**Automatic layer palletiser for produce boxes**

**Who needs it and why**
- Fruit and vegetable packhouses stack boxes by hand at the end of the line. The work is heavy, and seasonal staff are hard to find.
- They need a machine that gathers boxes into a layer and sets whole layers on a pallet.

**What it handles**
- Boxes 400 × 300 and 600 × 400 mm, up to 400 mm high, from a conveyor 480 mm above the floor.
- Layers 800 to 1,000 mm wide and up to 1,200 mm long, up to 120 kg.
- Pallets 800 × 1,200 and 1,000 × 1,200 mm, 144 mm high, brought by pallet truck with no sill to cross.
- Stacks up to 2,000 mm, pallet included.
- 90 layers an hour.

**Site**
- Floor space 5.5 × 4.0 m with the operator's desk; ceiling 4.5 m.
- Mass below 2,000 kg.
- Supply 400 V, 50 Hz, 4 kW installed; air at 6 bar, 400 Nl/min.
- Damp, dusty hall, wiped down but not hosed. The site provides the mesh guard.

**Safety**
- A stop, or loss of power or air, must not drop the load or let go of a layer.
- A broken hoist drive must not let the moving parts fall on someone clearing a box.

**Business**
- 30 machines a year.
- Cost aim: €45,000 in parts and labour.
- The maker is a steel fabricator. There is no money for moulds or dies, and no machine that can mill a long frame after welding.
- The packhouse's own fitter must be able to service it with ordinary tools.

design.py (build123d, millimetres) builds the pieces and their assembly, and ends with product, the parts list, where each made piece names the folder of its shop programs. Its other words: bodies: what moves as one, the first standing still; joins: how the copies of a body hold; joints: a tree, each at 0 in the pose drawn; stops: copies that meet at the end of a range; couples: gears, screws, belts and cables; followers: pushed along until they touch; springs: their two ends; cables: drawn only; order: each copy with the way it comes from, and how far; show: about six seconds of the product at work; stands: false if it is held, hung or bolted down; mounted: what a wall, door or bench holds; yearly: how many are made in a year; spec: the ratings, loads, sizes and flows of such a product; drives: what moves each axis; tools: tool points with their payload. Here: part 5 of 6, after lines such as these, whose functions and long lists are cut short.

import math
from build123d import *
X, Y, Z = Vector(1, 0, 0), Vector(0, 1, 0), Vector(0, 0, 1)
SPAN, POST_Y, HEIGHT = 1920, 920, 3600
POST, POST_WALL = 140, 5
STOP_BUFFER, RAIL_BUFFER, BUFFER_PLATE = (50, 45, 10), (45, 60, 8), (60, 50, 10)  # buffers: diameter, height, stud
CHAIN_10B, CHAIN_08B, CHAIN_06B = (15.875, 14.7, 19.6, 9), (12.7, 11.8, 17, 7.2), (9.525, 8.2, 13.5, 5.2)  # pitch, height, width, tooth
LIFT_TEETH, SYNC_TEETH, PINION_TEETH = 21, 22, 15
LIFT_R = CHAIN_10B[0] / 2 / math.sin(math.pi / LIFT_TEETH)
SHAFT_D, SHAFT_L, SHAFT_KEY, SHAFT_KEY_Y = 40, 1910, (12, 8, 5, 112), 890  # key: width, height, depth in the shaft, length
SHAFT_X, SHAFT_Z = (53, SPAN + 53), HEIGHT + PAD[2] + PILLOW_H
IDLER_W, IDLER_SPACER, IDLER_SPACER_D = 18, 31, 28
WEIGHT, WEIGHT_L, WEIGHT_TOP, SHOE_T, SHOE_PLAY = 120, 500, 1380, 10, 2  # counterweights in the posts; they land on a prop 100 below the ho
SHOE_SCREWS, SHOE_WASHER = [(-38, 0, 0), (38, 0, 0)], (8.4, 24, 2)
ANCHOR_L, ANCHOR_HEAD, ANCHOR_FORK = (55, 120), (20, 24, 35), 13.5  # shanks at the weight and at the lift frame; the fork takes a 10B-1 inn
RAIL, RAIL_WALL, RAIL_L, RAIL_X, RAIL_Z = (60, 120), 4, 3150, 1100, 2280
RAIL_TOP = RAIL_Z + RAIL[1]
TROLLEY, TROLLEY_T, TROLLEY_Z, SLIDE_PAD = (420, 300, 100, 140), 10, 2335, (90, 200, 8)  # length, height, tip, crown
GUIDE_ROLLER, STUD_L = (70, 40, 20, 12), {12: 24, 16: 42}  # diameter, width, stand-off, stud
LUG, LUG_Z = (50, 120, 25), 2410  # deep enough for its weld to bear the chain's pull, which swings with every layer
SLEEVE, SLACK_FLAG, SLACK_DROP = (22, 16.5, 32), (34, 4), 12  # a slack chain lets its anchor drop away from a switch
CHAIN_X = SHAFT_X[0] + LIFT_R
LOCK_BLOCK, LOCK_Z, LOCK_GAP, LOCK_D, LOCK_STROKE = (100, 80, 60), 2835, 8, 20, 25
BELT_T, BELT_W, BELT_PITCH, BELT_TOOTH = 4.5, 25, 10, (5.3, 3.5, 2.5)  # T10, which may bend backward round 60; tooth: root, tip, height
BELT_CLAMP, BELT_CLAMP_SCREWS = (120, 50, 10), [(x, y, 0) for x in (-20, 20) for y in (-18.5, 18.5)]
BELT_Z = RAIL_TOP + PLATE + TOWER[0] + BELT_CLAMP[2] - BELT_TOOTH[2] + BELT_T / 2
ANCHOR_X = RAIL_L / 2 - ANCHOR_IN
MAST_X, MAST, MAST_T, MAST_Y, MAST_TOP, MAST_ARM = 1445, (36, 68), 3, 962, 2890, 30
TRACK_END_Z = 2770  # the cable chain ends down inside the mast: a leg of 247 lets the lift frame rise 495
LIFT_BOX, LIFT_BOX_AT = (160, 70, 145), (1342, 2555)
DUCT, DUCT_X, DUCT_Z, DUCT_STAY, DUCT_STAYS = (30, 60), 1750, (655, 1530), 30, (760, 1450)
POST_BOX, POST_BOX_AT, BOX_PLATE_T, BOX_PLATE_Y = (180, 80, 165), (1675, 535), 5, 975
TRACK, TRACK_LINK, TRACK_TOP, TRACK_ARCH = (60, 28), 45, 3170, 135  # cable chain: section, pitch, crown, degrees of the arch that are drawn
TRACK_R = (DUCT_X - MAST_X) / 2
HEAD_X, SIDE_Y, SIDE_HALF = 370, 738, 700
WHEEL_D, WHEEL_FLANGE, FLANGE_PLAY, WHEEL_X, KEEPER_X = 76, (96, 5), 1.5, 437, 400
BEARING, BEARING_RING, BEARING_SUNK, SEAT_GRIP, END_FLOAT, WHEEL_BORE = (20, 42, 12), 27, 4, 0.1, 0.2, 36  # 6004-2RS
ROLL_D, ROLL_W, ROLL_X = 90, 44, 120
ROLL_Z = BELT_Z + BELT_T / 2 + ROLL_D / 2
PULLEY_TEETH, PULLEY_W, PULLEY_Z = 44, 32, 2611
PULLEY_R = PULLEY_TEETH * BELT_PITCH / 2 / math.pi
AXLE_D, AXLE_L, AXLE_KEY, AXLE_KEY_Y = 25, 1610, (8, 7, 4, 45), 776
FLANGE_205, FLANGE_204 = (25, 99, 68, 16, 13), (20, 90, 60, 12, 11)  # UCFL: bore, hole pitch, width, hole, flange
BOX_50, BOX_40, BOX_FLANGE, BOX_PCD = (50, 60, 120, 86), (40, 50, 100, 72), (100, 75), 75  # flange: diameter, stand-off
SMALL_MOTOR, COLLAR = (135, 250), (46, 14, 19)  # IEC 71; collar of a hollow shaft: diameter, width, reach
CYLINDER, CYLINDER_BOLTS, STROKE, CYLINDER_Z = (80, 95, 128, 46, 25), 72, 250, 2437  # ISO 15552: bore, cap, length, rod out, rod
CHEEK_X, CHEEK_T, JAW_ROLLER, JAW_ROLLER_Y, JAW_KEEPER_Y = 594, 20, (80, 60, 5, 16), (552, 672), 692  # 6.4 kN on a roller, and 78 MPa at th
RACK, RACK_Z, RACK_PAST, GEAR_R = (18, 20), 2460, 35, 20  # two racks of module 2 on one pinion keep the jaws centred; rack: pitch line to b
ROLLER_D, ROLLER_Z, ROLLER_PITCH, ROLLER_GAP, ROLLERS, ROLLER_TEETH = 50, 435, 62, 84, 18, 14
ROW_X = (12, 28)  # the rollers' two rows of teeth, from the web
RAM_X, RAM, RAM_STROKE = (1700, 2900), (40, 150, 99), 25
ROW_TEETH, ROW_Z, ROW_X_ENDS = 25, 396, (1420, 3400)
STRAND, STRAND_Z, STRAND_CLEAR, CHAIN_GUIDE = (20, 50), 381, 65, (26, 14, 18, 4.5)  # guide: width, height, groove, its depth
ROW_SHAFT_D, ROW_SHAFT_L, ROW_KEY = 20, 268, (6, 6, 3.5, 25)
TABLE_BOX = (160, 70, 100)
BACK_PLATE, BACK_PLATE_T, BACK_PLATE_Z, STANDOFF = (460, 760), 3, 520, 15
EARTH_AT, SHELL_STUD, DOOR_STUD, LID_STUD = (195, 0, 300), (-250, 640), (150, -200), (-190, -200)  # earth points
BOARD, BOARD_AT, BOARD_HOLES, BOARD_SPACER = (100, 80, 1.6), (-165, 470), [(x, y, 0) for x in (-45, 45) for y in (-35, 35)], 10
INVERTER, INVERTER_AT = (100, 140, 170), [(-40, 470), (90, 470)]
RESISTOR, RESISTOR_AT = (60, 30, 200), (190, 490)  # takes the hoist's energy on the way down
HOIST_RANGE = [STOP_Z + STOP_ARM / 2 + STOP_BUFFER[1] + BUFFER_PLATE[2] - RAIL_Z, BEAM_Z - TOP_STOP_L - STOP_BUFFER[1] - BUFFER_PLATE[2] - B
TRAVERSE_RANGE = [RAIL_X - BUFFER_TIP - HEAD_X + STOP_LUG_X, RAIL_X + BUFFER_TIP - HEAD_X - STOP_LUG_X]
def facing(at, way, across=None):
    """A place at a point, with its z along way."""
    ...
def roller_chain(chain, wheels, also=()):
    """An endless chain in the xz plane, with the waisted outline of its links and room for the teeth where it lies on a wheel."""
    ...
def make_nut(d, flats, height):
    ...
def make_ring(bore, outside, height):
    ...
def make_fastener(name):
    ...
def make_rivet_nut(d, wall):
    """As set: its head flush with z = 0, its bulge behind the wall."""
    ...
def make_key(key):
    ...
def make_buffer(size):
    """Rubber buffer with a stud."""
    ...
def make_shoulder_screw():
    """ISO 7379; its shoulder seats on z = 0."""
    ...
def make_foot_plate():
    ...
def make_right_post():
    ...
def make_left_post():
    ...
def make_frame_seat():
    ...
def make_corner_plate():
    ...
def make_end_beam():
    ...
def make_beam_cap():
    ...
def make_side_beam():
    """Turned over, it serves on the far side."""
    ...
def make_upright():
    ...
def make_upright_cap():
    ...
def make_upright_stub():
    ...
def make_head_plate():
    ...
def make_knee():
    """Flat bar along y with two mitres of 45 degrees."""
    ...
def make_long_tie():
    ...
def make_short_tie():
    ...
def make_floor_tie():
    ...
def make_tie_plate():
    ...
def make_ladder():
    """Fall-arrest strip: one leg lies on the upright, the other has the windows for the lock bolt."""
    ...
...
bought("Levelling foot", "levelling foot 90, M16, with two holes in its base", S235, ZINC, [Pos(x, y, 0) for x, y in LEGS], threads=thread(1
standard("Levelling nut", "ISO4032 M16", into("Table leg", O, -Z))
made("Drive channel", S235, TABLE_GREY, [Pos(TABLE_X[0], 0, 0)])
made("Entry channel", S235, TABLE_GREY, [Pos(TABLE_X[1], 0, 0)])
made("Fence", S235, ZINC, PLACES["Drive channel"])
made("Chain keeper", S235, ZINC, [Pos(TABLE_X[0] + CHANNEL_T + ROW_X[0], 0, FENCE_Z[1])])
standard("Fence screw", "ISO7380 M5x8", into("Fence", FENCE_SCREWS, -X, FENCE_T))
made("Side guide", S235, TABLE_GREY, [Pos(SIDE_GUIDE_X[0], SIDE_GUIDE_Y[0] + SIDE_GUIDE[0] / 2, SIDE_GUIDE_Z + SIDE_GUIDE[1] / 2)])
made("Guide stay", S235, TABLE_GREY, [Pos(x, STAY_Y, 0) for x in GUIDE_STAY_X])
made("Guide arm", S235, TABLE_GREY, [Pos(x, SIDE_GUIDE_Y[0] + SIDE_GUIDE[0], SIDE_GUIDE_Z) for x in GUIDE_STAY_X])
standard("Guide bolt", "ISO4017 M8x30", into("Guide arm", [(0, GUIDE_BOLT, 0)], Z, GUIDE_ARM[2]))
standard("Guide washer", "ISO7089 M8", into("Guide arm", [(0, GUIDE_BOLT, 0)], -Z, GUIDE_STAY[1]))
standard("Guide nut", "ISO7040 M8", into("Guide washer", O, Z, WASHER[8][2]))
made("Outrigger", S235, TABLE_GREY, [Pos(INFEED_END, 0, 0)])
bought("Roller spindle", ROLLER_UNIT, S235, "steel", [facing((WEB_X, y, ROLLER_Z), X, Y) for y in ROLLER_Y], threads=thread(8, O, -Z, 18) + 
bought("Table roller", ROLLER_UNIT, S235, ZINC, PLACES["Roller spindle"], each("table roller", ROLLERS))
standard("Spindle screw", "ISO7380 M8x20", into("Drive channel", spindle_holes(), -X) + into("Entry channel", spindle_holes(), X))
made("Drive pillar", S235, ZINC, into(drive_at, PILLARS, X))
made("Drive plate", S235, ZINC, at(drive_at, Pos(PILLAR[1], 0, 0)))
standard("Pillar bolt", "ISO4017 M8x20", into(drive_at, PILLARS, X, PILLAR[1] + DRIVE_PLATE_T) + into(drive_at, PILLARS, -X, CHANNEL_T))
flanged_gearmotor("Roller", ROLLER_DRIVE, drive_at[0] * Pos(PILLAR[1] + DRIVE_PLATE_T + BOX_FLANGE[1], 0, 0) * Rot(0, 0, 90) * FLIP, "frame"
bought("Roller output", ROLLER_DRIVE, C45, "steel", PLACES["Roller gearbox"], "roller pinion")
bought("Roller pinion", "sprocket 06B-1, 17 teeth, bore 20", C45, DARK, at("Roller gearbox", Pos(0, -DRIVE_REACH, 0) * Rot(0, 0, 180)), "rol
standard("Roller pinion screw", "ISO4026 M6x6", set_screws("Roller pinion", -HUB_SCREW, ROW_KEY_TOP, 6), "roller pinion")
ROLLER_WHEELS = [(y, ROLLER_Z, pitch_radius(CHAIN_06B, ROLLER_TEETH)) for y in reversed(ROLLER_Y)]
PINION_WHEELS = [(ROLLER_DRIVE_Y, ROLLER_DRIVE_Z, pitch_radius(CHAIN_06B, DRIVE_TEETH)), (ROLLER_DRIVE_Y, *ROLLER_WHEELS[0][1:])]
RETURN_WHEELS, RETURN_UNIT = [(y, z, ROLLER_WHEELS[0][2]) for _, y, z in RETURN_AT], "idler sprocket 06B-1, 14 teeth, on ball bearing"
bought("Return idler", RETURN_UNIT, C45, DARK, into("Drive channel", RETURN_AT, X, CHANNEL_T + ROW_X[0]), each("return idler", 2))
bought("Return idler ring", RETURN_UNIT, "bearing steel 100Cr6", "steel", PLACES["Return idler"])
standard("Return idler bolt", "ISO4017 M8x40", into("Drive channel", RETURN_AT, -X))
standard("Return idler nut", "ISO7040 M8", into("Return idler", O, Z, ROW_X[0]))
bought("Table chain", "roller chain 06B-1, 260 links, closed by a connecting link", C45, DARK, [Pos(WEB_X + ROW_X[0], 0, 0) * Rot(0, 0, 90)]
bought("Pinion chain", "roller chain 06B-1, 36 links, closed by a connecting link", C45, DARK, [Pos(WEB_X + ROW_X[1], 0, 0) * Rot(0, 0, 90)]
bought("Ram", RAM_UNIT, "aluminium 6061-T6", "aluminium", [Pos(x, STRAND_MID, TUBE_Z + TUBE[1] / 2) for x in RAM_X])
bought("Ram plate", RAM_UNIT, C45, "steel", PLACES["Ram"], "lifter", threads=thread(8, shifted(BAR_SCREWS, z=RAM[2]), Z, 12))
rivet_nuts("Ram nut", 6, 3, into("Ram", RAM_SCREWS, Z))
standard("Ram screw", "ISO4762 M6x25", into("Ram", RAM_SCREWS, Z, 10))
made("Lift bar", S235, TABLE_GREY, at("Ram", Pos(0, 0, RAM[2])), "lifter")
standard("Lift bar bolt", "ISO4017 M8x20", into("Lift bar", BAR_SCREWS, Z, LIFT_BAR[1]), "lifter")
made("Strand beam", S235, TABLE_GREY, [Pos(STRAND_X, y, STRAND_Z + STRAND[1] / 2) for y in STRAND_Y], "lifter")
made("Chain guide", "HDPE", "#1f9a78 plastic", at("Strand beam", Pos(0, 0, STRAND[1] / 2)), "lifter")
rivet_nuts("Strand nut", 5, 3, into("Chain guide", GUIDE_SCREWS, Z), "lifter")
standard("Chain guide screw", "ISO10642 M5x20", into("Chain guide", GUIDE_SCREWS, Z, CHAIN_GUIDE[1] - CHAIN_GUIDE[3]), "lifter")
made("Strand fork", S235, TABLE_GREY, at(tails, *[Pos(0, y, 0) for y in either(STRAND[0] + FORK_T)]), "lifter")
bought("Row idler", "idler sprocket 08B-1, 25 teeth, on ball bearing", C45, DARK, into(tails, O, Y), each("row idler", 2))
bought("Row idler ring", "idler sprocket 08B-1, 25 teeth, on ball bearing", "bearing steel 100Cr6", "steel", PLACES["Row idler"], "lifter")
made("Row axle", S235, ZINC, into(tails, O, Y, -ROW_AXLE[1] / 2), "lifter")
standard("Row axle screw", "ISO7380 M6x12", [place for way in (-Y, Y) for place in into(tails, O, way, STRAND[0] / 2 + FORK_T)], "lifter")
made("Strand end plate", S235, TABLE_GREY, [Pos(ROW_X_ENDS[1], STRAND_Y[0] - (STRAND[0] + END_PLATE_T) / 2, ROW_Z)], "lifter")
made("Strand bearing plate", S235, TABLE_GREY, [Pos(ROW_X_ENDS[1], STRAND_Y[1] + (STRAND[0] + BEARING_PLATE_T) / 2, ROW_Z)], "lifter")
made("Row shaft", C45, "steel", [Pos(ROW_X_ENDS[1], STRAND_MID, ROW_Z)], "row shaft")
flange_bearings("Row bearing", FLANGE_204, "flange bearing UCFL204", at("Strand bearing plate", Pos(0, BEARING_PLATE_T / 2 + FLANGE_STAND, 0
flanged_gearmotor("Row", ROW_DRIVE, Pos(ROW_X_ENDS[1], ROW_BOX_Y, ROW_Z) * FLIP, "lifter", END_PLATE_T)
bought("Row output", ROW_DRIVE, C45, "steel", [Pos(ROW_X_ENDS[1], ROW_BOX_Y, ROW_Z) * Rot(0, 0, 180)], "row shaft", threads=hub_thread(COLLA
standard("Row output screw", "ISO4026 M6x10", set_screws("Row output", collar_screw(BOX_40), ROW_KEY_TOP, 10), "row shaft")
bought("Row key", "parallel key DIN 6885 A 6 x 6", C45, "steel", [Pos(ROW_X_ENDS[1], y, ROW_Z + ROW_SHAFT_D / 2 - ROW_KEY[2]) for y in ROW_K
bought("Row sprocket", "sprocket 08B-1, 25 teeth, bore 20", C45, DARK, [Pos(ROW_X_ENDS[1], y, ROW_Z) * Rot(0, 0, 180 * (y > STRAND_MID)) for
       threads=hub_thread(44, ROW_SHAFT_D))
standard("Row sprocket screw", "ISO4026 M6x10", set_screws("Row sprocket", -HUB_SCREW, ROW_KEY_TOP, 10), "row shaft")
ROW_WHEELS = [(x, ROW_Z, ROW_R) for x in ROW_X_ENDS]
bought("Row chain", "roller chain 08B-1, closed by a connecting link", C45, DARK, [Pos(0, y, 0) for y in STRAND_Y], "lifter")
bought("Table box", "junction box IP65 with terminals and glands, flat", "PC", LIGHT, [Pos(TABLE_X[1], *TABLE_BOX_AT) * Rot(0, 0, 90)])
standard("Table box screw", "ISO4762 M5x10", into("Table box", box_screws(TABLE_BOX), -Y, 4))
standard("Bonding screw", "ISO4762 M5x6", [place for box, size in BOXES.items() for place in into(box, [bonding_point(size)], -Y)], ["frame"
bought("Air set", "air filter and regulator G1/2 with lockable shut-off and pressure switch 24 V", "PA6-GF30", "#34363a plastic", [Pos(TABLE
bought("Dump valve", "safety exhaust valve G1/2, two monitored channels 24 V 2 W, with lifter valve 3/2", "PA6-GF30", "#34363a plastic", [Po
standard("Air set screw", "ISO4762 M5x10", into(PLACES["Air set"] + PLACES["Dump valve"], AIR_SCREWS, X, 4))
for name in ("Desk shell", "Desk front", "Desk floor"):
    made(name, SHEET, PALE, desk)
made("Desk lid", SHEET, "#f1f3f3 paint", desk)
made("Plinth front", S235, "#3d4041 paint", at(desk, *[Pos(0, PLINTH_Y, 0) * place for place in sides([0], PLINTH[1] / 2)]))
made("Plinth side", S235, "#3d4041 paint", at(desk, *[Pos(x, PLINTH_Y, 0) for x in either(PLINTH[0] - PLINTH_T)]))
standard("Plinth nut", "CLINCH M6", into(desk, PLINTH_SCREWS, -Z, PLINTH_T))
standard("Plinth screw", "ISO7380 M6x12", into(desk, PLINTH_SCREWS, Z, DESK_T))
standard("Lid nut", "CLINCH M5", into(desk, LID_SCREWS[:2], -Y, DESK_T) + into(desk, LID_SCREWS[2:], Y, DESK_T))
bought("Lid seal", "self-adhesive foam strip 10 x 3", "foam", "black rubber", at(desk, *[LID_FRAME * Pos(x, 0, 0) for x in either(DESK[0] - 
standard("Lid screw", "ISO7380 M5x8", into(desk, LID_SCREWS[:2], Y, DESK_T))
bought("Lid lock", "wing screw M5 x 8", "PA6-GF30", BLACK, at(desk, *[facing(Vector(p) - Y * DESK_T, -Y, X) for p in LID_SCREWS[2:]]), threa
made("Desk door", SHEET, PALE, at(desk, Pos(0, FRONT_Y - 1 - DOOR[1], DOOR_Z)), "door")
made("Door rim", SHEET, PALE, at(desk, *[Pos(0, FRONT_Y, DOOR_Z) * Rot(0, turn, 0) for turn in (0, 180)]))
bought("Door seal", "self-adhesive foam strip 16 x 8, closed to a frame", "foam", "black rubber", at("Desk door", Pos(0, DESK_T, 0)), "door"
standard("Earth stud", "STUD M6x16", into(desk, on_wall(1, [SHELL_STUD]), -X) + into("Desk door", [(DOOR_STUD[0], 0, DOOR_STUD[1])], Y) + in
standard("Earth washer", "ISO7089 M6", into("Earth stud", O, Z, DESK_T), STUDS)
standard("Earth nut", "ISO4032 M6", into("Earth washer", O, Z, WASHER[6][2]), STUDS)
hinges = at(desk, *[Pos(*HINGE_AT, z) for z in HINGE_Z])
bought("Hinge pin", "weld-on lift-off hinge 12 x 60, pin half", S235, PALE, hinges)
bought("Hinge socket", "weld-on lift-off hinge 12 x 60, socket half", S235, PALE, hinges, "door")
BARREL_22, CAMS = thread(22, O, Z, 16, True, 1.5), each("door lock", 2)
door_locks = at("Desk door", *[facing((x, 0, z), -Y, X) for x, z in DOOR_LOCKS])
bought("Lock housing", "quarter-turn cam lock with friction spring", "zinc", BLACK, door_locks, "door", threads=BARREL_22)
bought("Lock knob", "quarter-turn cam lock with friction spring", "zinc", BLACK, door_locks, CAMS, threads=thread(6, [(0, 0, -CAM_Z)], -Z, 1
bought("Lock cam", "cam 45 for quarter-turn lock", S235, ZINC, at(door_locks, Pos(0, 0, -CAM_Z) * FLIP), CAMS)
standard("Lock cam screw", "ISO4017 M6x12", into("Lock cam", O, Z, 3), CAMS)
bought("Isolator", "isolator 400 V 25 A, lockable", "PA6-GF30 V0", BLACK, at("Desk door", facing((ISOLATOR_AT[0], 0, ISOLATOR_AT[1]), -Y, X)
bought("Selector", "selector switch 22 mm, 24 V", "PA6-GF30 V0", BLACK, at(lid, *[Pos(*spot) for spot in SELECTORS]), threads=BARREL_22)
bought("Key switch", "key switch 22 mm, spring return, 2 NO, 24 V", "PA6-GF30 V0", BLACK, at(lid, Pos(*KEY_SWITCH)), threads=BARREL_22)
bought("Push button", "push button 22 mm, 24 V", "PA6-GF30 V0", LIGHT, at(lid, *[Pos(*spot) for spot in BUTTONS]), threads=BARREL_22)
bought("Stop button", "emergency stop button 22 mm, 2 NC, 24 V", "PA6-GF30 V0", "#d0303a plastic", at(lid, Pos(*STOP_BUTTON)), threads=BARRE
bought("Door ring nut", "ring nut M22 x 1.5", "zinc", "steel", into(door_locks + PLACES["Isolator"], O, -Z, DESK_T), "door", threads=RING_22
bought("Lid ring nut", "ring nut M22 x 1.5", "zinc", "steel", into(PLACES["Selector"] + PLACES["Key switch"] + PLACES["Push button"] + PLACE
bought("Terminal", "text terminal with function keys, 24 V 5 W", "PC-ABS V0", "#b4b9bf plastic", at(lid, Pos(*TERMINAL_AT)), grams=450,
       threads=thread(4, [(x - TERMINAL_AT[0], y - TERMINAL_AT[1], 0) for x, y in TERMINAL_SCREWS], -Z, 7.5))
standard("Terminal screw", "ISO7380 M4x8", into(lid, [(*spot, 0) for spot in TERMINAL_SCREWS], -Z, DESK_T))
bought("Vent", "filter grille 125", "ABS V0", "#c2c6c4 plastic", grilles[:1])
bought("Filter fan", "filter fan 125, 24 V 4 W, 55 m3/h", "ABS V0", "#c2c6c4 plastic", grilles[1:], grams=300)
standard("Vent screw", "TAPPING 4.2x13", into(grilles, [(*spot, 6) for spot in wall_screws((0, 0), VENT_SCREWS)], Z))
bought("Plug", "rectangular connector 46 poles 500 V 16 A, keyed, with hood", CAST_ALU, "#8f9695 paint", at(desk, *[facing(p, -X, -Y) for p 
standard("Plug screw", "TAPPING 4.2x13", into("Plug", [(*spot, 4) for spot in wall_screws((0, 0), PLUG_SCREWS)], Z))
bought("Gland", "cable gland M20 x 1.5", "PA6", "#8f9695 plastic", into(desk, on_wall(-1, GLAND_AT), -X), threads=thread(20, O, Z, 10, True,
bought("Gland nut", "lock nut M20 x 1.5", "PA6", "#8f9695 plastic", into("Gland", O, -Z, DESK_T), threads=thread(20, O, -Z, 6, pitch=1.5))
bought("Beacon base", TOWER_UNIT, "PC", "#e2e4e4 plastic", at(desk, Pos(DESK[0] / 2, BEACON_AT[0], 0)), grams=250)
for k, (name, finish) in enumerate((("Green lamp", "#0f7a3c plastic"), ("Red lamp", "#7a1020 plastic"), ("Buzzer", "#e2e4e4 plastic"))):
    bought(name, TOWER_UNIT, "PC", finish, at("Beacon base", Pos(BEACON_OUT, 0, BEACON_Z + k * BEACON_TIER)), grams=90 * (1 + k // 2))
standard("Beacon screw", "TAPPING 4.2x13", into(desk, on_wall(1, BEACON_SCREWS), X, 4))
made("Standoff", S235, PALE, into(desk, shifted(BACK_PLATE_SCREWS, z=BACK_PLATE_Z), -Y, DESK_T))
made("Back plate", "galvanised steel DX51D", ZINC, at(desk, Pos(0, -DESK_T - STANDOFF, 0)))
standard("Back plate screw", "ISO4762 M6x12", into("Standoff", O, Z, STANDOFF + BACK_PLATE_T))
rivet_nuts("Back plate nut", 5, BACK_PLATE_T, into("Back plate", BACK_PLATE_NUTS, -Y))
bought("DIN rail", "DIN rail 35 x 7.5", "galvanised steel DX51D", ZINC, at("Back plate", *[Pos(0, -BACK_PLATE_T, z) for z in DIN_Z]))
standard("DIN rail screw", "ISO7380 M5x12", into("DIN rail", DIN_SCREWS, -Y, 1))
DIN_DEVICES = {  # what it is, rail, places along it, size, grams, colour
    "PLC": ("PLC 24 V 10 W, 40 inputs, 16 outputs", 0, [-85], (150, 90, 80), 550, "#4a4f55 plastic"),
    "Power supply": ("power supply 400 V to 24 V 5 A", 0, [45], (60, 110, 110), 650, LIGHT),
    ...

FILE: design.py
for name, (what, rail, xs, _, grams, finish) in DIN_DEVICES.items():
    bought(name, what, "PA6-GF30 V0", finish, at(PLACES["DIN rail"][rail:rail + 1], *[Pos(x, 0, 0) for x in xs]), grams=grams)
bought("Inverter", "inverter 400 V 2.2 kW 5.5 A with cooling fan and brake output", "PC-ABS V0", "#3a3e44 plastic", at("Back plate", *[Pos(x, -BACK_PLATE_T, z) for x, z in INVERTER_AT]), grams=1500)
bought("Brake resistor", "braking resistor 200 ohm 200 W with thermal switch", "aluminium 6061-T6", "aluminium", at("Back plate", Pos(RESISTOR_AT[0], -BACK_PLATE_T, RESISTOR_AT[1])), grams=600)
standard("Inverter screw", "ISO4762 M5x16", into("Inverter", INVERTER_SCREWS, -Y, 4) + into("Brake resistor", RESISTOR_SCREWS, -Y, 4))
made("Valve board", "FR4", "green plastic", at("Back plate", facing((BOARD_AT[0], -BACK_PLATE_T - BOARD_SPACER, BOARD_AT[1]), -Y, X)))
bought("Board spacer", "hex spacer M3 x 10, male and female", "brass C360", "nickel", into("Valve board", BOARD_HOLES, Z, -BOARD_SPACER),
       threads=thread(3, O, Z, 6, True) + thread(3, [(0, 0, BOARD_SPACER)], Z, 7))
standard("Board screw", "ISO4762 M3x6", into("Valve board", BOARD_HOLES, Z, BOARD[2]))
standard("Earth screw", "ISO4762 M5x12", into("Back plate", [EARTH_AT], -Y, BACK_PLATE_T))


def placed(name, piece=None):
    """The copies of a piece; a standard fastener is modelled from its name."""
    piece = piece or make_fastener(PIECES[name]["bought"])
    return [place * piece for place in PLACES[name]]


if __name__ == "__main__":
    assembly = Compound(children=[
        *placed("Right post", make_right_post()),  # Right post
        *placed("Left post", make_left_post()),  # Left post
        *placed("Upright", make_upright()),  # Upright
        *placed("Post nut", make_rivet_nut(8, POST_WALL)),  # Post nut
        *placed("Upright nut", make_rivet_nut(8, 4)),  # Upright nut
        *placed("Foot plate", make_foot_plate()),  # Foot plate
        *placed("Frame seat", make_frame_seat()),  # Frame seat
        *placed("Corner plate", make_corner_plate()),  # Corner plate
        *placed("Seat bolt"),  # Seat bolt
        *placed("End beam", make_end_beam()),  # End beam
        *placed("Beam cap", make_beam_cap()),  # Beam cap
        *placed("Side beam", make_side_beam()),  # Side beam
        *placed("Side beam nut", make_rivet_nut(10, 5)),  # Side beam nut
        *placed("Upright cap", make_upright_cap()),  # Upright cap
        *placed("Upright stub", make_upright_stub()),  # Upright stub
        *placed("Head plate", make_head_plate()),  # Head plate
        *placed("Knee", make_knee()),  # Knee
        *placed("Head plate bolt"),  # Head plate bolt
        *placed("Long tie", make_long_tie()),  # Long tie
        *placed("Short tie", make_short_tie()),  # Short tie
        *placed("Floor tie", make_floor_tie()),  # Floor tie
        *placed("Tie plate", make_tie_plate()),  # Tie plate
        *placed("Tie bolt"),  # Tie bolt
        *placed("Ladder", make_ladder()),  # Ladder
        *placed("Ladder screw"),  # Ladder screw
        *placed("Stop arm", make_stop_arm()),  # Stop arm
        *placed("Top stop", make_top_stop()),  # Top stop
        *placed("Hoist buffer", make_buffer(STOP_BUFFER)),  # Hoist buffer
        *placed("Cable tie", make_cable_tie()),  # Cable tie
        *placed("Edge guard", make_edge_guard()),  # Edge guard
        *placed("Cable hook", make_cable_hook()),  # Cable hook
        *placed("Trip dog", make_trip_dog()),  # Trip dog
        *placed("Pendant", make_pendant()),  # Pendant
        *placed("Pendant stop", make_pendant_button()),  # Pendant stop
        *placed("Pendant start", make_pendant_button()),  # Pendant start
        *placed("Pendant selector", make_pendant_button()),  # Pendant selector
        *placed("Cable duct", make_cable_duct()),  # Cable duct
        *placed("Duct bush", make_duct_bush()),  # Duct bush
        *placed("Duct stay", make_duct_stay()),  # Duct stay
        *placed("Cable chain", make_cable_chain()),  # Cable chain
        *placed("Cable chain screw"),  # Cable chain screw
        *placed("Post box plate", make_post_box_plate()),  # Post box plate
        *placed("Post box", make_enclosure(POST_BOX)),  # Post box
        *placed("Post box screw"),  # Post box screw
        *placed("Bearing pad", make_bearing_pad()),  # Bearing pad
        *placed("Pillow block", make_pillow_block()),  # Pillow block
        *placed("Pillow block ring", make_pillow_block_ring()),  # Pillow block ring
        *placed("Pillow set screw"),  # Pillow set screw
        *placed("Pillow washer"),  # Pillow washer
        *placed("Pillow bolt"),  # Pillow bolt
        *placed("Hoist shaft", make_hoist_shaft()),  # Hoist shaft
        *placed("Hoist key", make_key(SHAFT_KEY)),  # Hoist key
        *placed("Lift sprocket", make_hoist_sprocket()),  # Lift sprocket
        *placed("Lift sprocket screw"),  # Lift sprocket screw
        *placed("Coupling sprocket", make_hoist_sprocket(SYNC_TEETH)),  # Coupling sprocket
        *placed("Coupling sprocket screw"),  # Coupling sprocket screw
        *placed("Drive sprocket", make_hoist_sprocket()),  # Drive sprocket
        *placed("Drive sprocket screw"),  # Drive sprocket screw
        *placed("Motor plate", make_motor_plate()),  # Motor plate
        *placed("Hoist gearbox", make_hoist_gearbox()),  # Hoist gearbox
        *placed("Hoist motor", make_hoist_motor()),  # Hoist motor
        *placed("Hoist brake", make_hoist_brake()),  # Hoist brake
        *placed("Hoist output", make_hoist_output()),  # Hoist output
        *placed("Hoist washer"),  # Hoist washer
        *placed("Hoist bolt"),  # Hoist bolt
        *placed("Jack lug", make_jack_lug()),  # Jack lug
        *placed("Jack screw"),  # Jack screw
        *placed("Jack nut"),  # Jack nut
        *placed("Hoist pinion", make_hoist_pinion()),  # Hoist pinion
        *placed("Hoist pinion screw"),  # Hoist pinion screw
        *placed("Tension bracket", make_tension_bracket()),  # Tension bracket
        *placed("Drive idler bracket", make_drive_idler_bracket()),  # Drive idler bracket
        *placed("Idler", idler_rim(CHAIN_10B, PINION_TEETH, 26)),  # Idler
        *placed("Idler ring", idler_ring(16.2, 26, IDLER_W)),  # Idler ring
        *placed("Idler spacer", make_idler_spacer()),  # Idler spacer
        *placed("Idler bolt"),  # Idler bolt
        *placed("Idler washer"),  # Idler washer
        *placed("Idler nut"),  # Idler nut
        *placed("Coupling chain", roller_chain(CHAIN_10B, COUPLING_WHEELS)),  # Coupling chain
        *placed("Drive chain", roller_chain(CHAIN_10B, DRIVE_WHEELS)),  # Drive chain
        *placed("Count bracket", make_count_bracket()),  # Count bracket
        *placed("Count switch", make_proximity_switch(12)),  # Count switch
        *placed("Count switch nut", make_nut(12, 17, 4)),  # Count switch nut
        *placed("Near guard", make_near_guard()),  # Near guard
        *placed("Far guard", make_far_guard()),  # Far guard
        *placed("Guard screw"),  # Guard screw
        *placed("Counterweight", make_counterweight()),  # Counterweight
        *placed("Weight shoe", make_weight_shoe()),  # Weight shoe
        *placed("Shoe washer", make_ring(*SHOE_WASHER)),  # Shoe washer
        *placed("Shoe screw"),  # Shoe screw
        *placed("Weight nut"),  # Weight nut
        *placed("Weight anchor", make_chain_anchor(ANCHOR_L[0])),  # Weight anchor
        *placed("Rail", make_rail()),  # Rail
        *placed("Rail nut", make_rivet_nut(8, RAIL_WALL)),  # Rail nut
        *placed("Grommet", make_grommet()),  # Grommet
        *placed("Rail cap", make_rail_cap()),  # Rail cap
        *placed("Rail boss", make_rail_boss()),  # Rail boss
        *placed("Trolley plate", make_trolley_plate()),  # Trolley plate
        *placed("Trolley shim", make_trolley_shim()),  # Trolley shim
        *placed("Trolley bolt"),  # Trolley bolt
        *placed("Slide pad", make_slide_pad()),  # Slide pad
        *placed("Slide pad screw"),  # Slide pad screw
        *placed("Chain lug", make_chain_lug()),  # Chain lug
        *placed("Anchor sleeve", make_anchor_sleeve()),  # Anchor sleeve
        *placed("Slack spring", make_slack_spring()),  # Slack spring
        *placed("Slack flag", make_slack_flag()),  # Slack flag
        *placed("Anchor lock nut"),  # Anchor lock nut
        *placed("Anchor nut"),  # Anchor nut
        *placed("Chain anchor", make_chain_anchor(ANCHOR_L[1])),  # Chain anchor
        *placed("Slack switch", make_proximity_switch(12)),  # Slack switch
        *placed("Slack switch nut", make_nut(12, 17, 4)),  # Slack switch nut
        *placed("Guide roller stud", make_roller_stud(GUIDE_ROLLER)),  # Guide roller stud
        *placed("Guide roller", make_roller_tyre(GUIDE_ROLLER)),  # Guide roller
        *placed("Guide roller nut"),  # Guide roller nut
        *placed("Bridge leg", make_bridge_leg()),  # Bridge leg
        *placed("Leg rib", make_leg_rib()),  # Leg rib
        *placed("Bridge beam", make_bridge_beam()),  # Bridge beam
        *placed("Buffer plate", make_buffer_plate()),  # Buffer plate
        *placed("Bridge bolt"),  # Bridge bolt
        *placed("Lock block", make_lock_block()),  # Lock block
        *placed("Lock block bolt"),  # Lock block bolt
        *placed("Lock bolt", make_lock_bolt()),  # Lock bolt
        *placed("Lock cylinder", make_lock_cylinder()),  # Lock cylinder
        *placed("Lock piston", make_lock_piston()),  # Lock piston
        *placed("Lock reeds", make_lock_reeds()),  # Lock reeds
        *placed("Lock valve", make_solenoid_valve()),  # Lock valve
        *placed("Bridge nut", make_rivet_nut(5, 3)),  # Bridge nut
        *placed("Lock valve screw"),  # Lock valve screw
        *placed("Anchor foot", make_anchor_foot()),  # Anchor foot
        *placed("Anchor tower", make_anchor_tower()),  # Anchor tower
        *placed("Anchor foot bolt"),  # Anchor foot bolt
        *placed("Tension screw"),  # Tension screw
        *placed("Rail buffer", make_buffer(RAIL_BUFFER)),  # Rail buffer
        *placed("Belt clamp", make_belt_clamp()),  # Belt clamp
        *placed("Belt end", make_belt_end()),  # Belt end
        *placed("Belt cap", make_belt_cap()),  # Belt cap
        *placed("Belt clamp screw"),  # Belt clamp screw
        *placed("Mast", make_mast()),  # Mast
        *placed("Mast foot", make_mast_foot()),  # Mast foot
        *placed("Mast arm", make_mast_arm()),  # Mast arm
        *placed("Mast bolt"),  # Mast bolt
        *placed("Track arm", make_track_arm()),  # Track arm
        *placed("Cable chain end", make_cable_chain_end()),  # Cable chain end
        *placed("Cable chain end screw"),  # Cable chain end screw
        *placed("Lift box plate", make_lift_box_plate()),  # Lift box plate
        *placed("Lift box", make_enclosure(LIFT_BOX)),  # Lift box
        *placed("Lift box screw"),  # Lift box screw
        *placed("Sensor plate", make_sensor_plate()),  # Sensor plate
        *placed("Proximity switch", make_proximity_switch()),  # Proximity switch
        *placed("Switch nut", make_nut(18, 24, 4)),  # Switch nut
        *placed("Switch shim", make_switch_shim()),  # Switch shim
        *placed("Limit switch", make_limit_switch()),  # Limit switch
        *placed("Limit plunger", make_limit_plunger()),  # Limit plunger
        *placed("Limit switch screw"),  # Limit switch screw
        *placed("Side plate", make_side_plate()),  # Side plate
        *placed("Cross beam", make_cross_beam()),  # Cross beam
        *placed("Stop lug", make_stop_lug()),  # Stop lug
        *placed("Station flag", make_station_flag()),  # Station flag
        *placed("Spine", make_spine()),  # Spine
        *placed("Spine plate", make_spine_plate()),  # Spine plate
        *placed("Cross beam nut", make_rivet_nut(8, 4)),  # Cross beam nut
        *placed("Spine bolt"),  # Spine bolt
        *placed("Cylinder hanger", make_cylinder_hanger()),  # Cylinder hanger
        *placed("Torque plate", make_torque_plate()),  # Torque plate
        *placed("Blade strap", make_blade_strap()),  # Blade strap
        *placed("Blade", make_blade()),  # Blade
        *placed("Blade clamp", make_blade_clamp()),  # Blade clamp
        *placed("Blade screw"),  # Blade screw
        *placed("Wheel", make_wheel()),  # Wheel
        *placed("Wheel axle", make_wheel_axle()),  # Wheel axle
        *placed("Wheel inner ring", make_ring(BEARING[0], BEARING_RING, BEARING[2])),  # Wheel inner ring
        *placed("Wheel outer ring", make_ring(BEARING_RING + 0.1, *BEARING[1:])),  # Wheel outer ring
        *placed("Wheel nut"),  # Wheel nut
        *placed("Wheel screw"),  # Wheel screw
        *placed("Belt roller", make_belt_roller()),  # Belt roller
        *placed("Belt roller axle", make_belt_roller_axle()),  # Belt roller axle
        *placed("Belt roller inner ring", make_ring(BEARING[0], BEARING_RING, BEARING[2])),  # Belt roller inner ring
        *placed("Belt roller outer ring", make_ring(BEARING_RING + 0.1, *BEARING[1:])),  # Belt roller outer ring
        *placed("Belt roller nut"),  # Belt roller nut
        *placed("Belt roller screw"),  # Belt roller screw
        *placed("Axle washer", make_axle_washer()),  # Axle washer
        *placed("Keeper stud", make_roller_stud(GUIDE_ROLLER)),  # Keeper stud
        *placed("Keeper", make_roller_tyre(GUIDE_ROLLER)),  # Keeper
        *placed("Keeper nut"),  # Keeper nut
        *placed("Traverse shaft", make_traverse_shaft()),  # Traverse shaft
        *placed("Far traverse shaft", make_far_traverse_shaft()),  # Far traverse shaft
        *placed("Shaft coupling", make_shaft_coupling()),  # Shaft coupling
        *placed("Traverse bearing", flange_bearing(FLANGE_205)),  # Traverse bearing
        *placed("Traverse bearing ring", insert_ring(AXLE_D, (-12, 22), 17)),  # Traverse bearing ring
        *placed("Traverse bearing set screw"),  # Traverse bearing set screw
        *placed("Traverse bearing washer"),  # Traverse bearing washer
        *placed("Traverse bearing bolt"),  # Traverse bearing bolt
        *placed("Traverse bearing nut"),  # Traverse bearing nut
        *placed("Traverse gearbox", make_flanged_gearbox(BOX_50)),  # Traverse gearbox
        *placed("Traverse motor", worm_motor(BOX_50, SMALL_MOTOR)),  # Traverse motor
        *placed("Traverse gearbox screw"),  # Traverse gearbox screw
        *placed("Traverse output", hollow_output(BOX_50, AXLE_D, AXLE_KEY)),  # Traverse output
        *placed("Traverse output screw"),  # Traverse output screw
        *placed("Traverse key", make_key(AXLE_KEY)),  # Traverse key
        *placed("Coupling screw"),  # Coupling screw
        *placed("Pulley", make_pulley()),  # Pulley
        *placed("Pulley screw"),  # Pulley screw
        *placed("Clamp cylinder", make_clamp_cylinder()),  # Clamp cylinder
        *placed("Clamp piston", make_clamp_piston()),  # Clamp piston
        *placed("Cylinder screw"),  # Cylinder screw
        *placed("Rod nut", make_nut(20, 30, 10)),  # Rod nut
        *placed("Jaw beam", make_jaw_beam()),  # Jaw beam
        *placed("Jaw cheek", make_jaw_cheek()),  # Jaw cheek
        *placed("Jaw sheet", make_jaw_sheet()),  # Jaw sheet
        *placed("Grip facing", make_grip_facing()),  # Grip facing
        *placed("Facing screw"),  # Facing screw
        *placed("Jaw rib", make_jaw_rib()),  # Jaw rib
        *placed("Jaw arm", make_jaw_arm()),  # Jaw arm
        *placed("Jaw strut", make_jaw_strut()),  # Jaw strut
        *placed("Jaw stay", make_jaw_stay()),  # Jaw stay
        *placed("Jaw roller stud", make_roller_stud(JAW_ROLLER)),  # Jaw roller stud
        *placed("Jaw roller", make_roller_tyre(JAW_ROLLER, 4.5)),  # Jaw roller
        *placed("Jaw roller nut"),  # Jaw roller nut
        *placed("Jaw keeper stud", make_roller_stud(JAW_ROLLER)),  # Jaw keeper stud
        *placed("Jaw keeper", make_roller_tyre(JAW_ROLLER)),  # Jaw keeper
        *placed("Jaw keeper nut"),  # Jaw keeper nut
        *placed("Rack lug", make_rack_lug()),  # Rack lug
        *placed("Rack", make_rack()),  # Rack
        *placed("Rack screw"),  # Rack screw
        *placed("Pinion block", make_pinion_block()),  # Pinion block
        *placed("Shoulder screw", make_shoulder_screw()),  # Shoulder screw
        *placed("Centring pinion", make_centring_pinion()),  # Centring pinion
        *placed("Rack roller", make_rack_roller()),  # Rack roller
        *placed("Track tray", make_track_tray()),  # Track tray
        *placed("Tray stay", make_tray_stay()),  # Tray stay
        *placed("Tray screw"),  # Tray screw
        *placed("Eye plate", make_eye_plate()),  # Eye plate
        *placed("Layer photocell", make_box_photocell()),  # Layer photocell
        *placed("Layer photocell screw"),  # Layer photocell screw
        *placed("Valve block", make_valve_block()),  # Valve block
        *placed("Head box", make_head_box()),  # Head box
        *placed("Spine nut", make_rivet_nut(5, 4)),  # Spine nut
        *placed("Spine screw"),  # Spine screw
        *placed("Stalk holder", make_stalk_holder()),  # Stalk holder
        *placed("Stalk arm", make_stalk_arm()),  # Stalk arm
        *placed("Stalk", make_stalk()),  # Stalk
        *placed("Photocell", make_photocell()),  # Photocell
        *placed("Holder screw"),  # Holder screw
        *placed("Photocell screw"),  # Photocell screw
        *placed("Near table tube", make_near_table_tube()),  # Near table tube
        *placed("Far table tube", make_far_table_tube()),  # Far table tube
        *placed("Infeed tube", make_infeed_tube()),  # Infeed tube
        *placed("Table cross tube", make_table_cross_tube()),  # Table cross tube
        *placed("Infeed cross tube", make_infeed_cross_tube()),  # Infeed cross tube
        *placed("Table leg", make_table_leg()),  # Table leg
        *placed("Levelling foot", make_levelling_foot()),  # Levelling foot
        *placed("Levelling nut"),  # Levelling nut
        *placed("Drive channel", make_drive_channel()),  # Drive channel
        *placed("Entry channel", make_entry_channel()),  # Entry channel
        *placed("Fence", make_fence()),  # Fence
        *placed("Chain keeper", make_chain_keeper()),  # Chain keeper
        *placed("Fence screw"),  # Fence screw
        *placed("Side guide", make_side_guide()),  # Side guide
        *placed("Guide stay", make_guide_stay()),  # Guide stay
        *placed("Guide arm", make_guide_arm()),  # Guide arm
        *placed("Guide bolt"),  # Guide bolt
        *placed("Guide washer"),  # Guide washer
        *placed("Guide nut"),  # Guide nut
        *placed("Outrigger", make_outrigger()),  # Outrigger
        *placed("Roller spindle", make_roller_spindle()),  # Roller spindle

        *placed("Table roller", make_table_roller()),  # Table roller
        *placed("Spindle screw"),  # Spindle screw
        *placed("Drive pillar", make_drive_pillar()),  # Drive pillar
        *placed("Drive plate", make_drive_plate()),  # Drive plate
        *placed("Pillar bolt"),  # Pillar bolt
        *placed("Roller gearbox", make_flanged_gearbox(BOX_40)),  # Roller gearbox
        *placed("Roller motor", worm_motor(BOX_40, SMALL_MOTOR)),  # Roller motor
        *placed("Roller gearbox screw"),  # Roller gearbox screw
        *placed("Roller output", make_roller_drive_output()),  # Roller output
        *placed("Roller pinion", make_roller_pinion()),  # Roller pinion
        *placed("Roller pinion screw"),  # Roller pinion screw
        *placed("Return idler", idler_rim(CHAIN_06B, ROLLER_TEETH, 16)),  # Return idler
        *placed("Return idler ring", idler_ring(8.2, 16, 2 * ROW_X[0])),  # Return idler ring
        *placed("Return idler bolt"),  # Return idler bolt
        *placed("Return idler nut"),  # Return idler nut
        *placed("Table chain", roller_chain(CHAIN_06B, [*RETURN_WHEELS, ROLLER_WHEELS[-1], ROLLER_WHEELS[0]], ROLLER_WHEELS)),  # Table chain
        *placed("Pinion chain", roller_chain(CHAIN_06B, PINION_WHEELS)),  # Pinion chain
        *placed("Ram", make_ram()),  # Ram
        *placed("Ram plate", make_ram_plate()),  # Ram plate
        *placed("Ram nut", make_rivet_nut(6, 3)),  # Ram nut
        *placed("Ram screw"),  # Ram screw
        *placed("Lift bar", make_lift_bar()),  # Lift bar
        *placed("Lift bar bolt"),  # Lift bar bolt
        *placed("Strand beam", make_strand_beam()),  # Strand beam
        *placed("Chain guide", make_chain_guide()),  # Chain guide
        *placed("Strand nut", make_rivet_nut(5, 3)),  # Strand nut
        *placed("Chain guide screw"),  # Chain guide screw
        *placed("Strand fork", make_strand_fork()),  # Strand fork
        *placed("Row idler", idler_rim(CHAIN_08B, ROW_TEETH, 22)),  # Row idler
        *placed("Row idler ring", idler_ring(12, 22, STRAND[0])),  # Row idler ring
        *placed("Row axle", make_row_axle()),  # Row axle
        *placed("Row axle screw"),  # Row axle screw
        *placed("Strand end plate", make_strand_end_plate()),  # Strand end plate
        *placed("Strand bearing plate", make_strand_bearing_plate()),  # Strand bearing plate
        *placed("Row shaft", make_row_shaft()),  # Row shaft
        *placed("Row bearing", flange_bearing(FLANGE_204)),  # Row bearing
        *placed("Row bearing ring", insert_ring(ROW_SHAFT_D, (-12, 22), 17)),  # Row bearing ring
        *placed("Row bearing set screw"),  # Row bearing set screw
        *placed("Row bearing washer"),  # Row bearing washer
        *placed("Row bearing bolt"),  # Row bearing bolt
        *placed("Row gearbox", make_flanged_gearbox(BOX_40)),  # Row gearbox
        *placed("Row motor", worm_motor(BOX_40, SMALL_MOTOR)),  # Row motor
        *placed("Row gearbox screw"),  # Row gearbox screw
        *placed("Row output", hollow_output(BOX_40, ROW_SHAFT_D, ROW_KEY)),  # Row output
        *placed("Row output screw"),  # Row output screw
        *placed("Row key", make_key(ROW_KEY)),  # Row key
        *placed("Row sprocket", make_row_sprocket()),  # Row sprocket
        *placed("Row sprocket screw"),  # Row sprocket screw
        *placed("Row chain", roller_chain(CHAIN_08B, ROW_WHEELS)),  # Row chain
        *placed("Table box", make_enclosure(TABLE_BOX)),  # Table box
        *placed("Table box screw"),  # Table box screw
        *placed("Bonding screw"),  # Bonding screw
        *placed("Air set", make_air_set()),  # Air set
        *placed("Dump valve", make_dump_valve()),  # Dump valve
        *placed("Air set screw"),  # Air set screw
        *placed("Desk shell", make_desk_shell()),  # Desk shell
        *placed("Desk front", make_desk_front()),  # Desk front
        *placed("Desk floor", make_desk_floor()),  # Desk floor
        *placed("Desk lid", make_desk_lid()),  # Desk lid
        *placed("Plinth front", make_plinth_front()),  # Plinth front
        *placed("Plinth side", make_plinth_side()),  # Plinth side
        *placed("Plinth nut"),  # Plinth nut
        *placed("Plinth screw"),  # Plinth screw
        *placed("Lid nut"),  # Lid nut
        *placed("Lid seal", make_lid_seal()),  # Lid seal
        *placed("Lid screw"),  # Lid screw
        *placed("Lid lock", make_wing_screw()),  # Lid lock
        *placed("Desk door", make_desk_door()),  # Desk door
        *placed("Door rim", make_door_rim()),  # Door rim
        *placed("Door seal", make_door_seal()),  # Door seal
        *placed("Earth stud"),  # Earth stud
        *placed("Earth washer"),  # Earth washer
        *placed("Earth nut"),  # Earth nut
        *placed("Hinge pin", make_hinge_half(True)),  # Hinge pin
        *placed("Hinge socket", make_hinge_half(False)),  # Hinge socket
        *placed("Lock housing", make_lock_housing()),  # Lock housing
        *placed("Lock knob", make_lock_knob()),  # Lock knob
        *placed("Lock cam", make_lock_cam()),  # Lock cam
        *placed("Lock cam screw"),  # Lock cam screw
        *placed("Isolator", make_selector(60, 34)),  # Isolator
        *placed("Selector", make_selector()),  # Selector
        *placed("Key switch", make_key_switch()),  # Key switch
        *placed("Push button", make_panel_button(22, 20)),  # Push button
        *placed("Stop button", make_panel_button(40, 34)),  # Stop button
        *placed("Door ring nut", make_nut(22, 27, 6)),  # Door ring nut
        *placed("Lid ring nut", make_nut(22, 27, 6)),  # Lid ring nut
        *placed("Terminal", make_terminal()),  # Terminal
        *placed("Terminal screw"),  # Terminal screw
        *placed("Vent", make_vent()),  # Vent
        *placed("Filter fan", make_filter_fan()),  # Filter fan
        *placed("Vent screw"),  # Vent screw
        *placed("Plug", make_plug()),  # Plug
        *placed("Plug screw"),  # Plug screw
        *placed("Gland", make_gland()),  # Gland
        *placed("Gland nut", make_nut(20, 26, 6)),  # Gland nut
        *placed("Beacon base", make_beacon_base()),  # Beacon base
        *placed("Green lamp", make_beacon_tier()),  # Green lamp
        *placed("Red lamp", make_beacon_tier()),  # Red lamp
        *placed("Buzzer", make_beacon_tier(2 * BEACON_TIER)),  # Buzzer
        *placed("Beacon screw"),  # Beacon screw
        *placed("Standoff", make_standoff()),  # Standoff
        *placed("Back plate", make_back_plate()),  # Back plate
        *placed("Back plate screw"),  # Back plate screw
        *placed("Back plate nut", make_rivet_nut(5, BACK_PLATE_T)),  # Back plate nut
        *placed("DIN rail", make_din_rail()),  # DIN rail
        *placed("DIN rail screw"),  # DIN rail screw
        *placed("PLC", make_din_device(*DIN_DEVICES["PLC"][3])),  # PLC
        *placed("Power supply", make_din_device(*DIN_DEVICES["Power supply"][3])),  # Power supply
        *placed("Safety relay", make_din_device(*DIN_DEVICES["Safety relay"][3])),  # Safety relay
        *placed("Contactor", make_din_device(*DIN_DEVICES["Contactor"][3])),  # Contactor
        *placed("Starter", make_din_device(*DIN_DEVICES["Starter"][3])),  # Starter
        *placed("Motor breaker", make_din_device(*DIN_DEVICES["Motor breaker"][3])),  # Motor breaker
        *placed("Terminal strip", make_din_device(*DIN_DEVICES["Terminal strip"][3])),  # Terminal strip
        *placed("Inverter", make_inverter()),  # Inverter
        *placed("Brake resistor", make_brake_resistor()),  # Brake resistor
        *placed("Inverter screw"),  # Inverter screw
        *placed("Valve board", make_valve_board()),  # Valve board
        *placed("Board spacer", make_board_spacer()),  # Board spacer
        *placed("Board screw"),  # Board screw
        *placed("Earth screw"),  # Earth screw
    ])

# ---------------------------------------------------------------- joins

def copies(name, *numbers):
    return [f"{name}-{k}" for k in numbers or range(1, len(PLACES[name]) + 1)]


def join(how, first, second):
    """Joins two lists of copies in step; the shorter list is shared out over the longer."""
    first, second = (copies(side) if isinstance(side, str) else side for side in (first, second))
    count = max(len(first), len(second))
    return [[first[k * len(first) // count], second[k * len(second) // count], how] for k in range(count)]


def weld(first, *others):
    """MIG fillet welds, stitched from both sides where they are long; TIG on the stainless rails and the desk."""
    return [pair for other in others for pair in join("weld", first, other)]


POST_COPIES = copies("Right post") + copies("Left post")
RIVETED = {"Post nut": POST_COPIES, "Upright nut": "Upright", "Side beam nut": "Side beam", "Rail nut": "Rail", "Bridge nut": "Bridge beam", "Cross beam nut": "Cross beam", "Spine nut": "Spine",
           "Ram nut": ["Table cross tube-1", "Infeed cross tube-1"], "Strand nut": "Strand beam", "Back plate nut": "Back plate"}
JOINS = [
    *weld(POST_COPIES + copies("Upright"), "Foot plate"), *weld(POST_COPIES, "Frame seat"),
    *weld(["Right post-1"], "Edge guard", "Cable hook"), *weld(["Left post-1"], "Duct stay", "Post box plate"), *weld("Cable duct", "Duct stay"),
    *weld("Upright", "Upright cap", "Upright stub", "Knee", "Stop arm", "Trip dog"), *weld("Head plate", "Upright stub", "Knee"),
    *weld("End beam", "Beam cap", copies("Side beam") * 2, "Bearing pad"), *weld(["End beam-1"], copies("Corner plate", 1, 4)),
    *weld("Side beam", copies("Corner plate", 1, 3, 2, 4), copies("Bearing pad", 1, 4, 3, 6), "Tension bracket", "Top stop"),
    *weld(["Side beam-1"], "Motor plate", "Jack lug", "Drive idler bracket", "Count bracket"),
    *weld(copies("Long tie") + copies("Short tie") + copies("Floor tie"), copies("Tie plate")[:10]),
    *weld("Rail", "Rail cap"), *weld(["Rail-1"], copies("Rail boss")[:len(NEAR_BOSSES)], "Sensor plate"), *weld(["Rail-2"], copies("Rail boss")[len(NEAR_BOSSES):]),
    *weld("Trolley plate", "Chain lug"), *weld("Bridge leg", "Bridge beam", "Leg rib", copies("Buffer plate", 1, 2)), *weld("Bridge beam", copies("Buffer plate", 3, 4)), *weld("Anchor foot", "Anchor tower"),
    *weld("Mast", "Mast arm", "Track arm", "Lift box plate"), *weld("Mast arm", "Mast foot"),
    *weld("Side plate", copies("Cross beam") * 2, "Stop lug"), *weld(["Side plate-1"], ["Stalk holder-4"], "Station flag"), *weld(["Cross beam-1"], "Eye plate"),
    *weld("Spine", "Spine plate", "Cylinder hanger", "Torque plate", "Blade strap", "Pinion block"), *weld("Track tray", "Tray stay"),
    *weld("Jaw beam", "Jaw cheek", "Jaw arm", "Jaw stay", "Rack lug"), *weld("Jaw sheet", "Jaw rib", "Jaw arm", "Jaw stay"), *weld("Jaw rib", "Jaw strut"),
    *weld("Jaw arm", copies("Jaw rib", 1, 2, 1, 2, 3, 4, 3, 4)), *join("glue", "Jaw sheet", "Grip facing"),
    *weld("Near table tube", "Table cross tube", copies("Table leg", 1, 3), "Drive channel", "Entry channel"),
    *weld("Far table tube", "Table cross tube", "Infeed cross tube", copies("Table leg", 2, 4, 5), "Drive channel", "Entry channel", "Guide stay", ["Stalk arm-1"]),
    *weld("Infeed tube", ["Table cross tube-2"], "Infeed cross tube", ["Table leg-6"], "Outrigger", ["Stalk arm-2"]), *weld("Stalk arm", copies("Stalk holder", 1, 2)),
    *weld("Outrigger", ["Infeed cross tube-2"], ["Stalk holder-3"]), *weld("Side guide", "Guide arm"), *weld("Fence", "Chain keeper"),
    *weld("Strand beam", "Strand fork", copies("Lift bar") * 2, ["Strand end plate-1", "Strand bearing plate-1"]),
    *weld("Desk shell", "Desk front", "Desk floor", "Standoff"), *weld("Desk front", "Desk floor", "Hinge pin", "Door rim"), *weld("Desk door", "Hinge socket"),
    *weld("Plinth front", copies("Plinth side") * 2),
    *join("press", "Wheel", "Wheel outer ring"), *join("press", "Belt roller", "Belt roller outer ring"),
    *join("press", "Duct bush", "Cable duct"), *join("press", "Lid nut", ["Desk shell-1", "Desk front-1"]), *join("press", "Earth stud", ["Desk shell-1", "Desk door-1", "Desk lid-1"]),
    *join("press", "Plinth nut", copies("Plinth front") * 2),
    *join("glue", "Door seal", "Desk door"), *join("glue", "Lid seal", "Desk lid"),
    *[pair for nuts, walls in RIVETED.items() for pair in join("crimp", nuts, walls)],
    *join("rests", "Pendant", "Cable hook"), *join("press", "Grommet", "Rail"), *join("clamp", "Belt end", "Belt clamp"), *join("tie", "Cable tie", ["Long tie-1", "Short tie-1"]),
    *[pair for name, device in DIN_DEVICES.items() for pair in join("snap", name, [f"DIN rail-{device[1] + 1}"])]]


# ---------------------------------------------------------------- joints and drives

def world(place, way):
    return (place * Pos(way)).position - place.position


def joint(kind, name, on, moves, place, way, **more):
    return {"name": name, "type": kind, "on": on, "moves": moves, "at": place.position, "axis": world(place, way), **more}


def spinning(piece, carriers, way=Z):
    """A free hinge for each copy of a wheel."""
    return [joint("hinge", BODY[copy], BODY[carrier], BODY[copy], place, way) for copy, carrier, place in zip(copies(piece), copies(carriers), PLACES[piece])]


def first(piece):
    return PLACES[piece][0]


JOINTS = [
    joint("slide", "hoist", "frame", "lift", Pos(SPAN / 2, 0, TROLLEY_Z), Z, range=HOIST_RANGE),
    joint("slide", "traverse", "lift", "head", Pos(HEAD_X, 0, RAIL_TOP), X, range=TRAVERSE_RANGE),
    *[joint("slide", jaw, "head", jaw, place, Y, range=[0, STROKE]) for jaw, place in zip(JAWS, PLACES["Jaw beam"])],
    *[joint("slide", lock, "lift", lock, place, Z, range=[0, LOCK_STROKE]) for lock, place in zip(LOCKS, PLACES["Lock bolt"])],
    *[joint("slide", weight, "frame", weight, place, Z, range=[-HOIST_RANGE[1], -HOIST_RANGE[0]]) for weight, place in zip(WEIGHTS, PLACES["Counterweight"])],
    *[joint("slide", anchor, "lift", anchor, place, Z, range=[-SLACK_DROP, 0], holds_by="load") for anchor, place in zip(ANCHORS, lug_holes)],
    joint("slide", "limit plunger", "lift", "limit plunger", first("Limit switch"), Y, range=[0, 6]),
    joint("slide", "lifter", "frame", "lifter", first("Ram"), Z, range=[0, RAM_STROKE]),
    joint("hinge", "row chains", "lifter", "row shaft", first("Row shaft"), -Y),
    joint("hinge", "rollers", "frame", "roller pinion", first("Roller pinion"), Y),
    joint("hinge", "traverse shaft", "head", "traverse shaft", first("Traverse shaft"), Y),
    *spinning("Hoist shaft", "Pillow block", Y), *spinning("Hoist pinion", "Hoist gearbox", Y), *spinning("Idler", "Idler ring"), *spinning("Row idler", "Row idler ring"),
    *spinning("Table roller", "Roller spindle"), *spinning("Wheel", "Wheel axle"), *spinning("Belt roller", "Belt roller axle"), *spinning("Return idler", "Return idler ring"),
    *spinning("Centring pinion", "Shoulder screw"), *spinning("Rack roller", "Shoulder screw"),
    *[hinge for name in ("Guide roller", "Keeper", "Jaw roller", "Jaw keeper") for hinge in spinning(name, name + " stud")],
    *[joint("hinge", cam, "door", cam, place, Z, range=[0, 90], holds_by=unit) for cam, place, unit in zip(CAMS, door_locks, zip(copies("Lock housing"), copies("Lock knob")))],
    joint("hinge", "door", "frame", "door", hinges[0], Z, range=[0, 186], after={cam: 90 for cam in CAMS}, holds_by="hand", lifts_off=True)]


def chained(follower, driver, chain, **more):
    name = {"roller pinion": "rollers", "row shaft": "row chains"}
    return {"follows": BODY[follower], "drive": name.get(BODY[driver], BODY[driver]), "between": [follower, driver], "belt": chain, **more}


COUPLES = [
    {"follows": "table shaft", "drive": "hoist", "ratio": -math.degrees(1 / LIFT_R), "cable": True},
    *[{"follows": weight, "drive": "hoist", "ratio": -1, "cable": True} for weight in WEIGHTS],
    chained("Hoist pinion-1", "Drive sprocket-1", "Drive chain-1"), chained("Idler-3", "Drive sprocket-1", "Drive chain-1"),
    chained("Coupling sprocket-1", "Coupling sprocket-3", "Coupling chain-1"),
    *[chained(f"Idler-{k}", f"Coupling sprocket-{k + 2}", f"Coupling chain-{k}", crossed=True) for k in (1, 2)],
    {"follows": "traverse shaft", "drive": "traverse", "ratio": -math.degrees(1 / PULLEY_R), "cable": True},
    *[{"follows": BODY[wheel], "drive": "traverse", "between": [wheel, rail], "friction": True, "ratio": way * math.degrees(2 / WHEEL_D)}
      for wheel, rail, way in zip(copies("Wheel"), copies("Rail", 1, 1, 2, 2), (1, 1, -1, -1))],
    *[{"follows": f"jaw roller {k}", "drive": JAWS[k > 4], "between": [f"Jaw roller-{k}", f"Cross beam-{1 + (2 < k < 7)}"], "friction": True} for k in range(1, 9)],
    {"follows": "centring pinion", "drive": JAWS[0], "ratio": -math.degrees(1 / GEAR_R), "between": ["Centring pinion-1", "Rack-1"], "unit": True},
    {"follows": JAWS[1], "drive": "centring pinion", "ratio": -math.radians(GEAR_R), "between": ["Rack-2", "Centring pinion-1"], "unit": True},
    chained("Table roller-9", "Roller pinion-1", "Pinion chain-1"),
    *[chained(roller, "Table roller-9", "Table chain-1") for roller in copies("Table roller") + copies("Return idler") if roller != "Table roller-9"],
    *[chained(f"Row idler-{k}", f"Row sprocket-{k}", f"Row chain-{k}") for k in (1, 2)]]

DRIVES = [
    # 10.2 N m x 20 x 0.81 x 21/15 = 231 N m on sprockets of 53 radius; the inverter runs to 62 Hz. The counterweights take 2.2 kN of the load
    {"joint": "hoist", "by": ["Hoist gearbox-1", "Hoist output-1"], "rated": 4340, "peak": 8600, "speed": 345, "brake": True},
    # 3.75 N m x 15 x 0.82 = 46 N m on pulleys of 70 radius, at 93 rpm
    {"joint": "traverse", "by": ["Traverse gearbox-1", "Traverse output-1"], "rated": 660, "peak": 1300, "speed": 680, "brake": True},
    # Two cylinders pull on each jaw: 4.5 bar as set, 6 bar at most. At a friction of 0.3 the two faces hold 2.1 times a layer of 120 kg
    *[{"joint": jaw, "by": [f"Clamp cylinder-{k}", f"Clamp piston-{k}"], "rated": 4080, "peak": 5440, "speed": 250, "brake": True} for jaw, k in zip(JAWS, (1, 3))],
    *[{"joint": lock, "by": [f"Lock cylinder-{k}", f"Lock piston-{k}"], "rated": 25, "peak": 200, "speed": 200} for lock, k in zip(LOCKS, (1, 2))],
    # Two rams of 50 bore at 6 bar; the strands fall back by their weight
    {"joint": "lifter", "by": ["Ram-1", "Ram plate-1"], "rated": 2350, "peak": 2350, "speed": 100},
    # 2.55 N m x 20 x 0.78 at 70 rpm: 0.37 m/s on the strands
    {"joint": "row chains", "by": ["Row gearbox-1", "Row output-1"], "rated": 39, "peak": 75, "speed": 420},
    # 2.55 N m x 15 x 0.81 at 93 rpm, then 17:14: 0.3 m/s on the rollers
    {"joint": "rollers", "by": ["Roller gearbox-1", "Roller output-1"], "rated": 31, "peak": 60, "speed": 560}]


# ---------------------------------------------------------------- cables, hoses, lift chains and belts

def route(*points, bend=25):
    """A way through corners (x, y, z), each rounded; a body's name holds for the points after it."""
    body, corners, through = "frame", [], []
    for point in points:
        if isinstance(point, str):
            body = point
        else:
            corners.append((body, Vector(point)))
    for k, ((a_on, a), (b_on, b)) in enumerate(zip(corners, corners[1:])):
        way, cut = (b - a).normalized(), min(bend, (b - a).length / 2)
        start, end = a + way * cut * (k > 0), b - way * cut * (k < len(corners) - 2)
        through += [[a_on, start, way], [b_on, end, way]][:1 + ((end - start).length > 0.01)]
    return through


def cable(d, finish, through):
    return {"d": d, "finish": finish, "through": through}


def lead(d, finish, *points, bend=None):
    return cable(d, finish, route(*points, bend=bend or 5 * d))


def lift_chain(x, y, anchor, weight, crown):
    top, slant = LUG_Z + LUG[2] + SLACK_DROP + ANCHOR_HEAD[2], math.sqrt(0.5)
    arc = [[on, (x + SHAFT_X[0] + LIFT_R * c, y, SHAFT_Z + LIFT_R * s), (-s, 0, c)] for on, c, s in (("frame", 1, 0), ("frame", slant, slant), (crown, 0, 1), ("frame", -slant, slant), ("frame", -1, 0))]
    return cable(15, DARK, [[anchor, (x + CHAIN_X, y, top), Z], ["lift", (x + CHAIN_X, y, top + 100), Z], *arc, [weight, (x, y, WEIGHT_TOP + NUT_16 + ANCHOR_HEAD[2]), -Z]])


def belt_strip(y, crown):
    """From clamp to clamp, under the two rollers and over the pulley."""
    small, large, free = ROLL_D / 2 + BELT_T / 2, PULLEY_R + BELT_T / 2, ANCHOR_X - BELT_CLAMP[0] / 2
    rise = math.atan2(PULLEY_Z - ROLL_Z, ROLL_X) + math.asin((small + large) / math.hypot(PULLEY_Z - ROLL_Z, ROLL_X))
    c, s = math.cos(rise), math.sin(rise)
    half = [("lift", RAIL_X - free - HEAD_X, BELT_Z, 1, 0), ("head", -ROLL_X, BELT_Z, 1, 0), ("head", small * s - ROLL_X, ROLL_Z - small * c, c, s), ("head", -large * s, PULLEY_Z + large * c, c, s)]
    back = [(on, -x, z, u, -w) for on, x, z, u, w in reversed(half[1:])] + [("lift", RAIL_X + free - HEAD_X, BELT_Z, 1, 0)]
    return {"d": BELT_T, "finish": "white plastic", "through": [[on, (HEAD_X + x, y, z), (u, 0, w)] for on, x, z, u, w in [*half, (crown, 0, PULLEY_Z + large, 1, 0), *back]]}


def upright_track(y):
    """Up the cable chain, through its arch and down to its end bracket in the mast."""
    arch = [(math.cos(math.radians(angle)), math.sin(math.radians(angle))) for angle in (0, 45, 90, TRACK_ARCH, 180)]
    return [*[["frame", (DUCT_X - TRACK_R * (1 - c), y, TRACK_TOP - TRACK_R * (1 - s)), (-s, 0, c)] for c, s in arch], ["lift", (MAST_X, y, TRACK_END_Z + 20), -Z]]
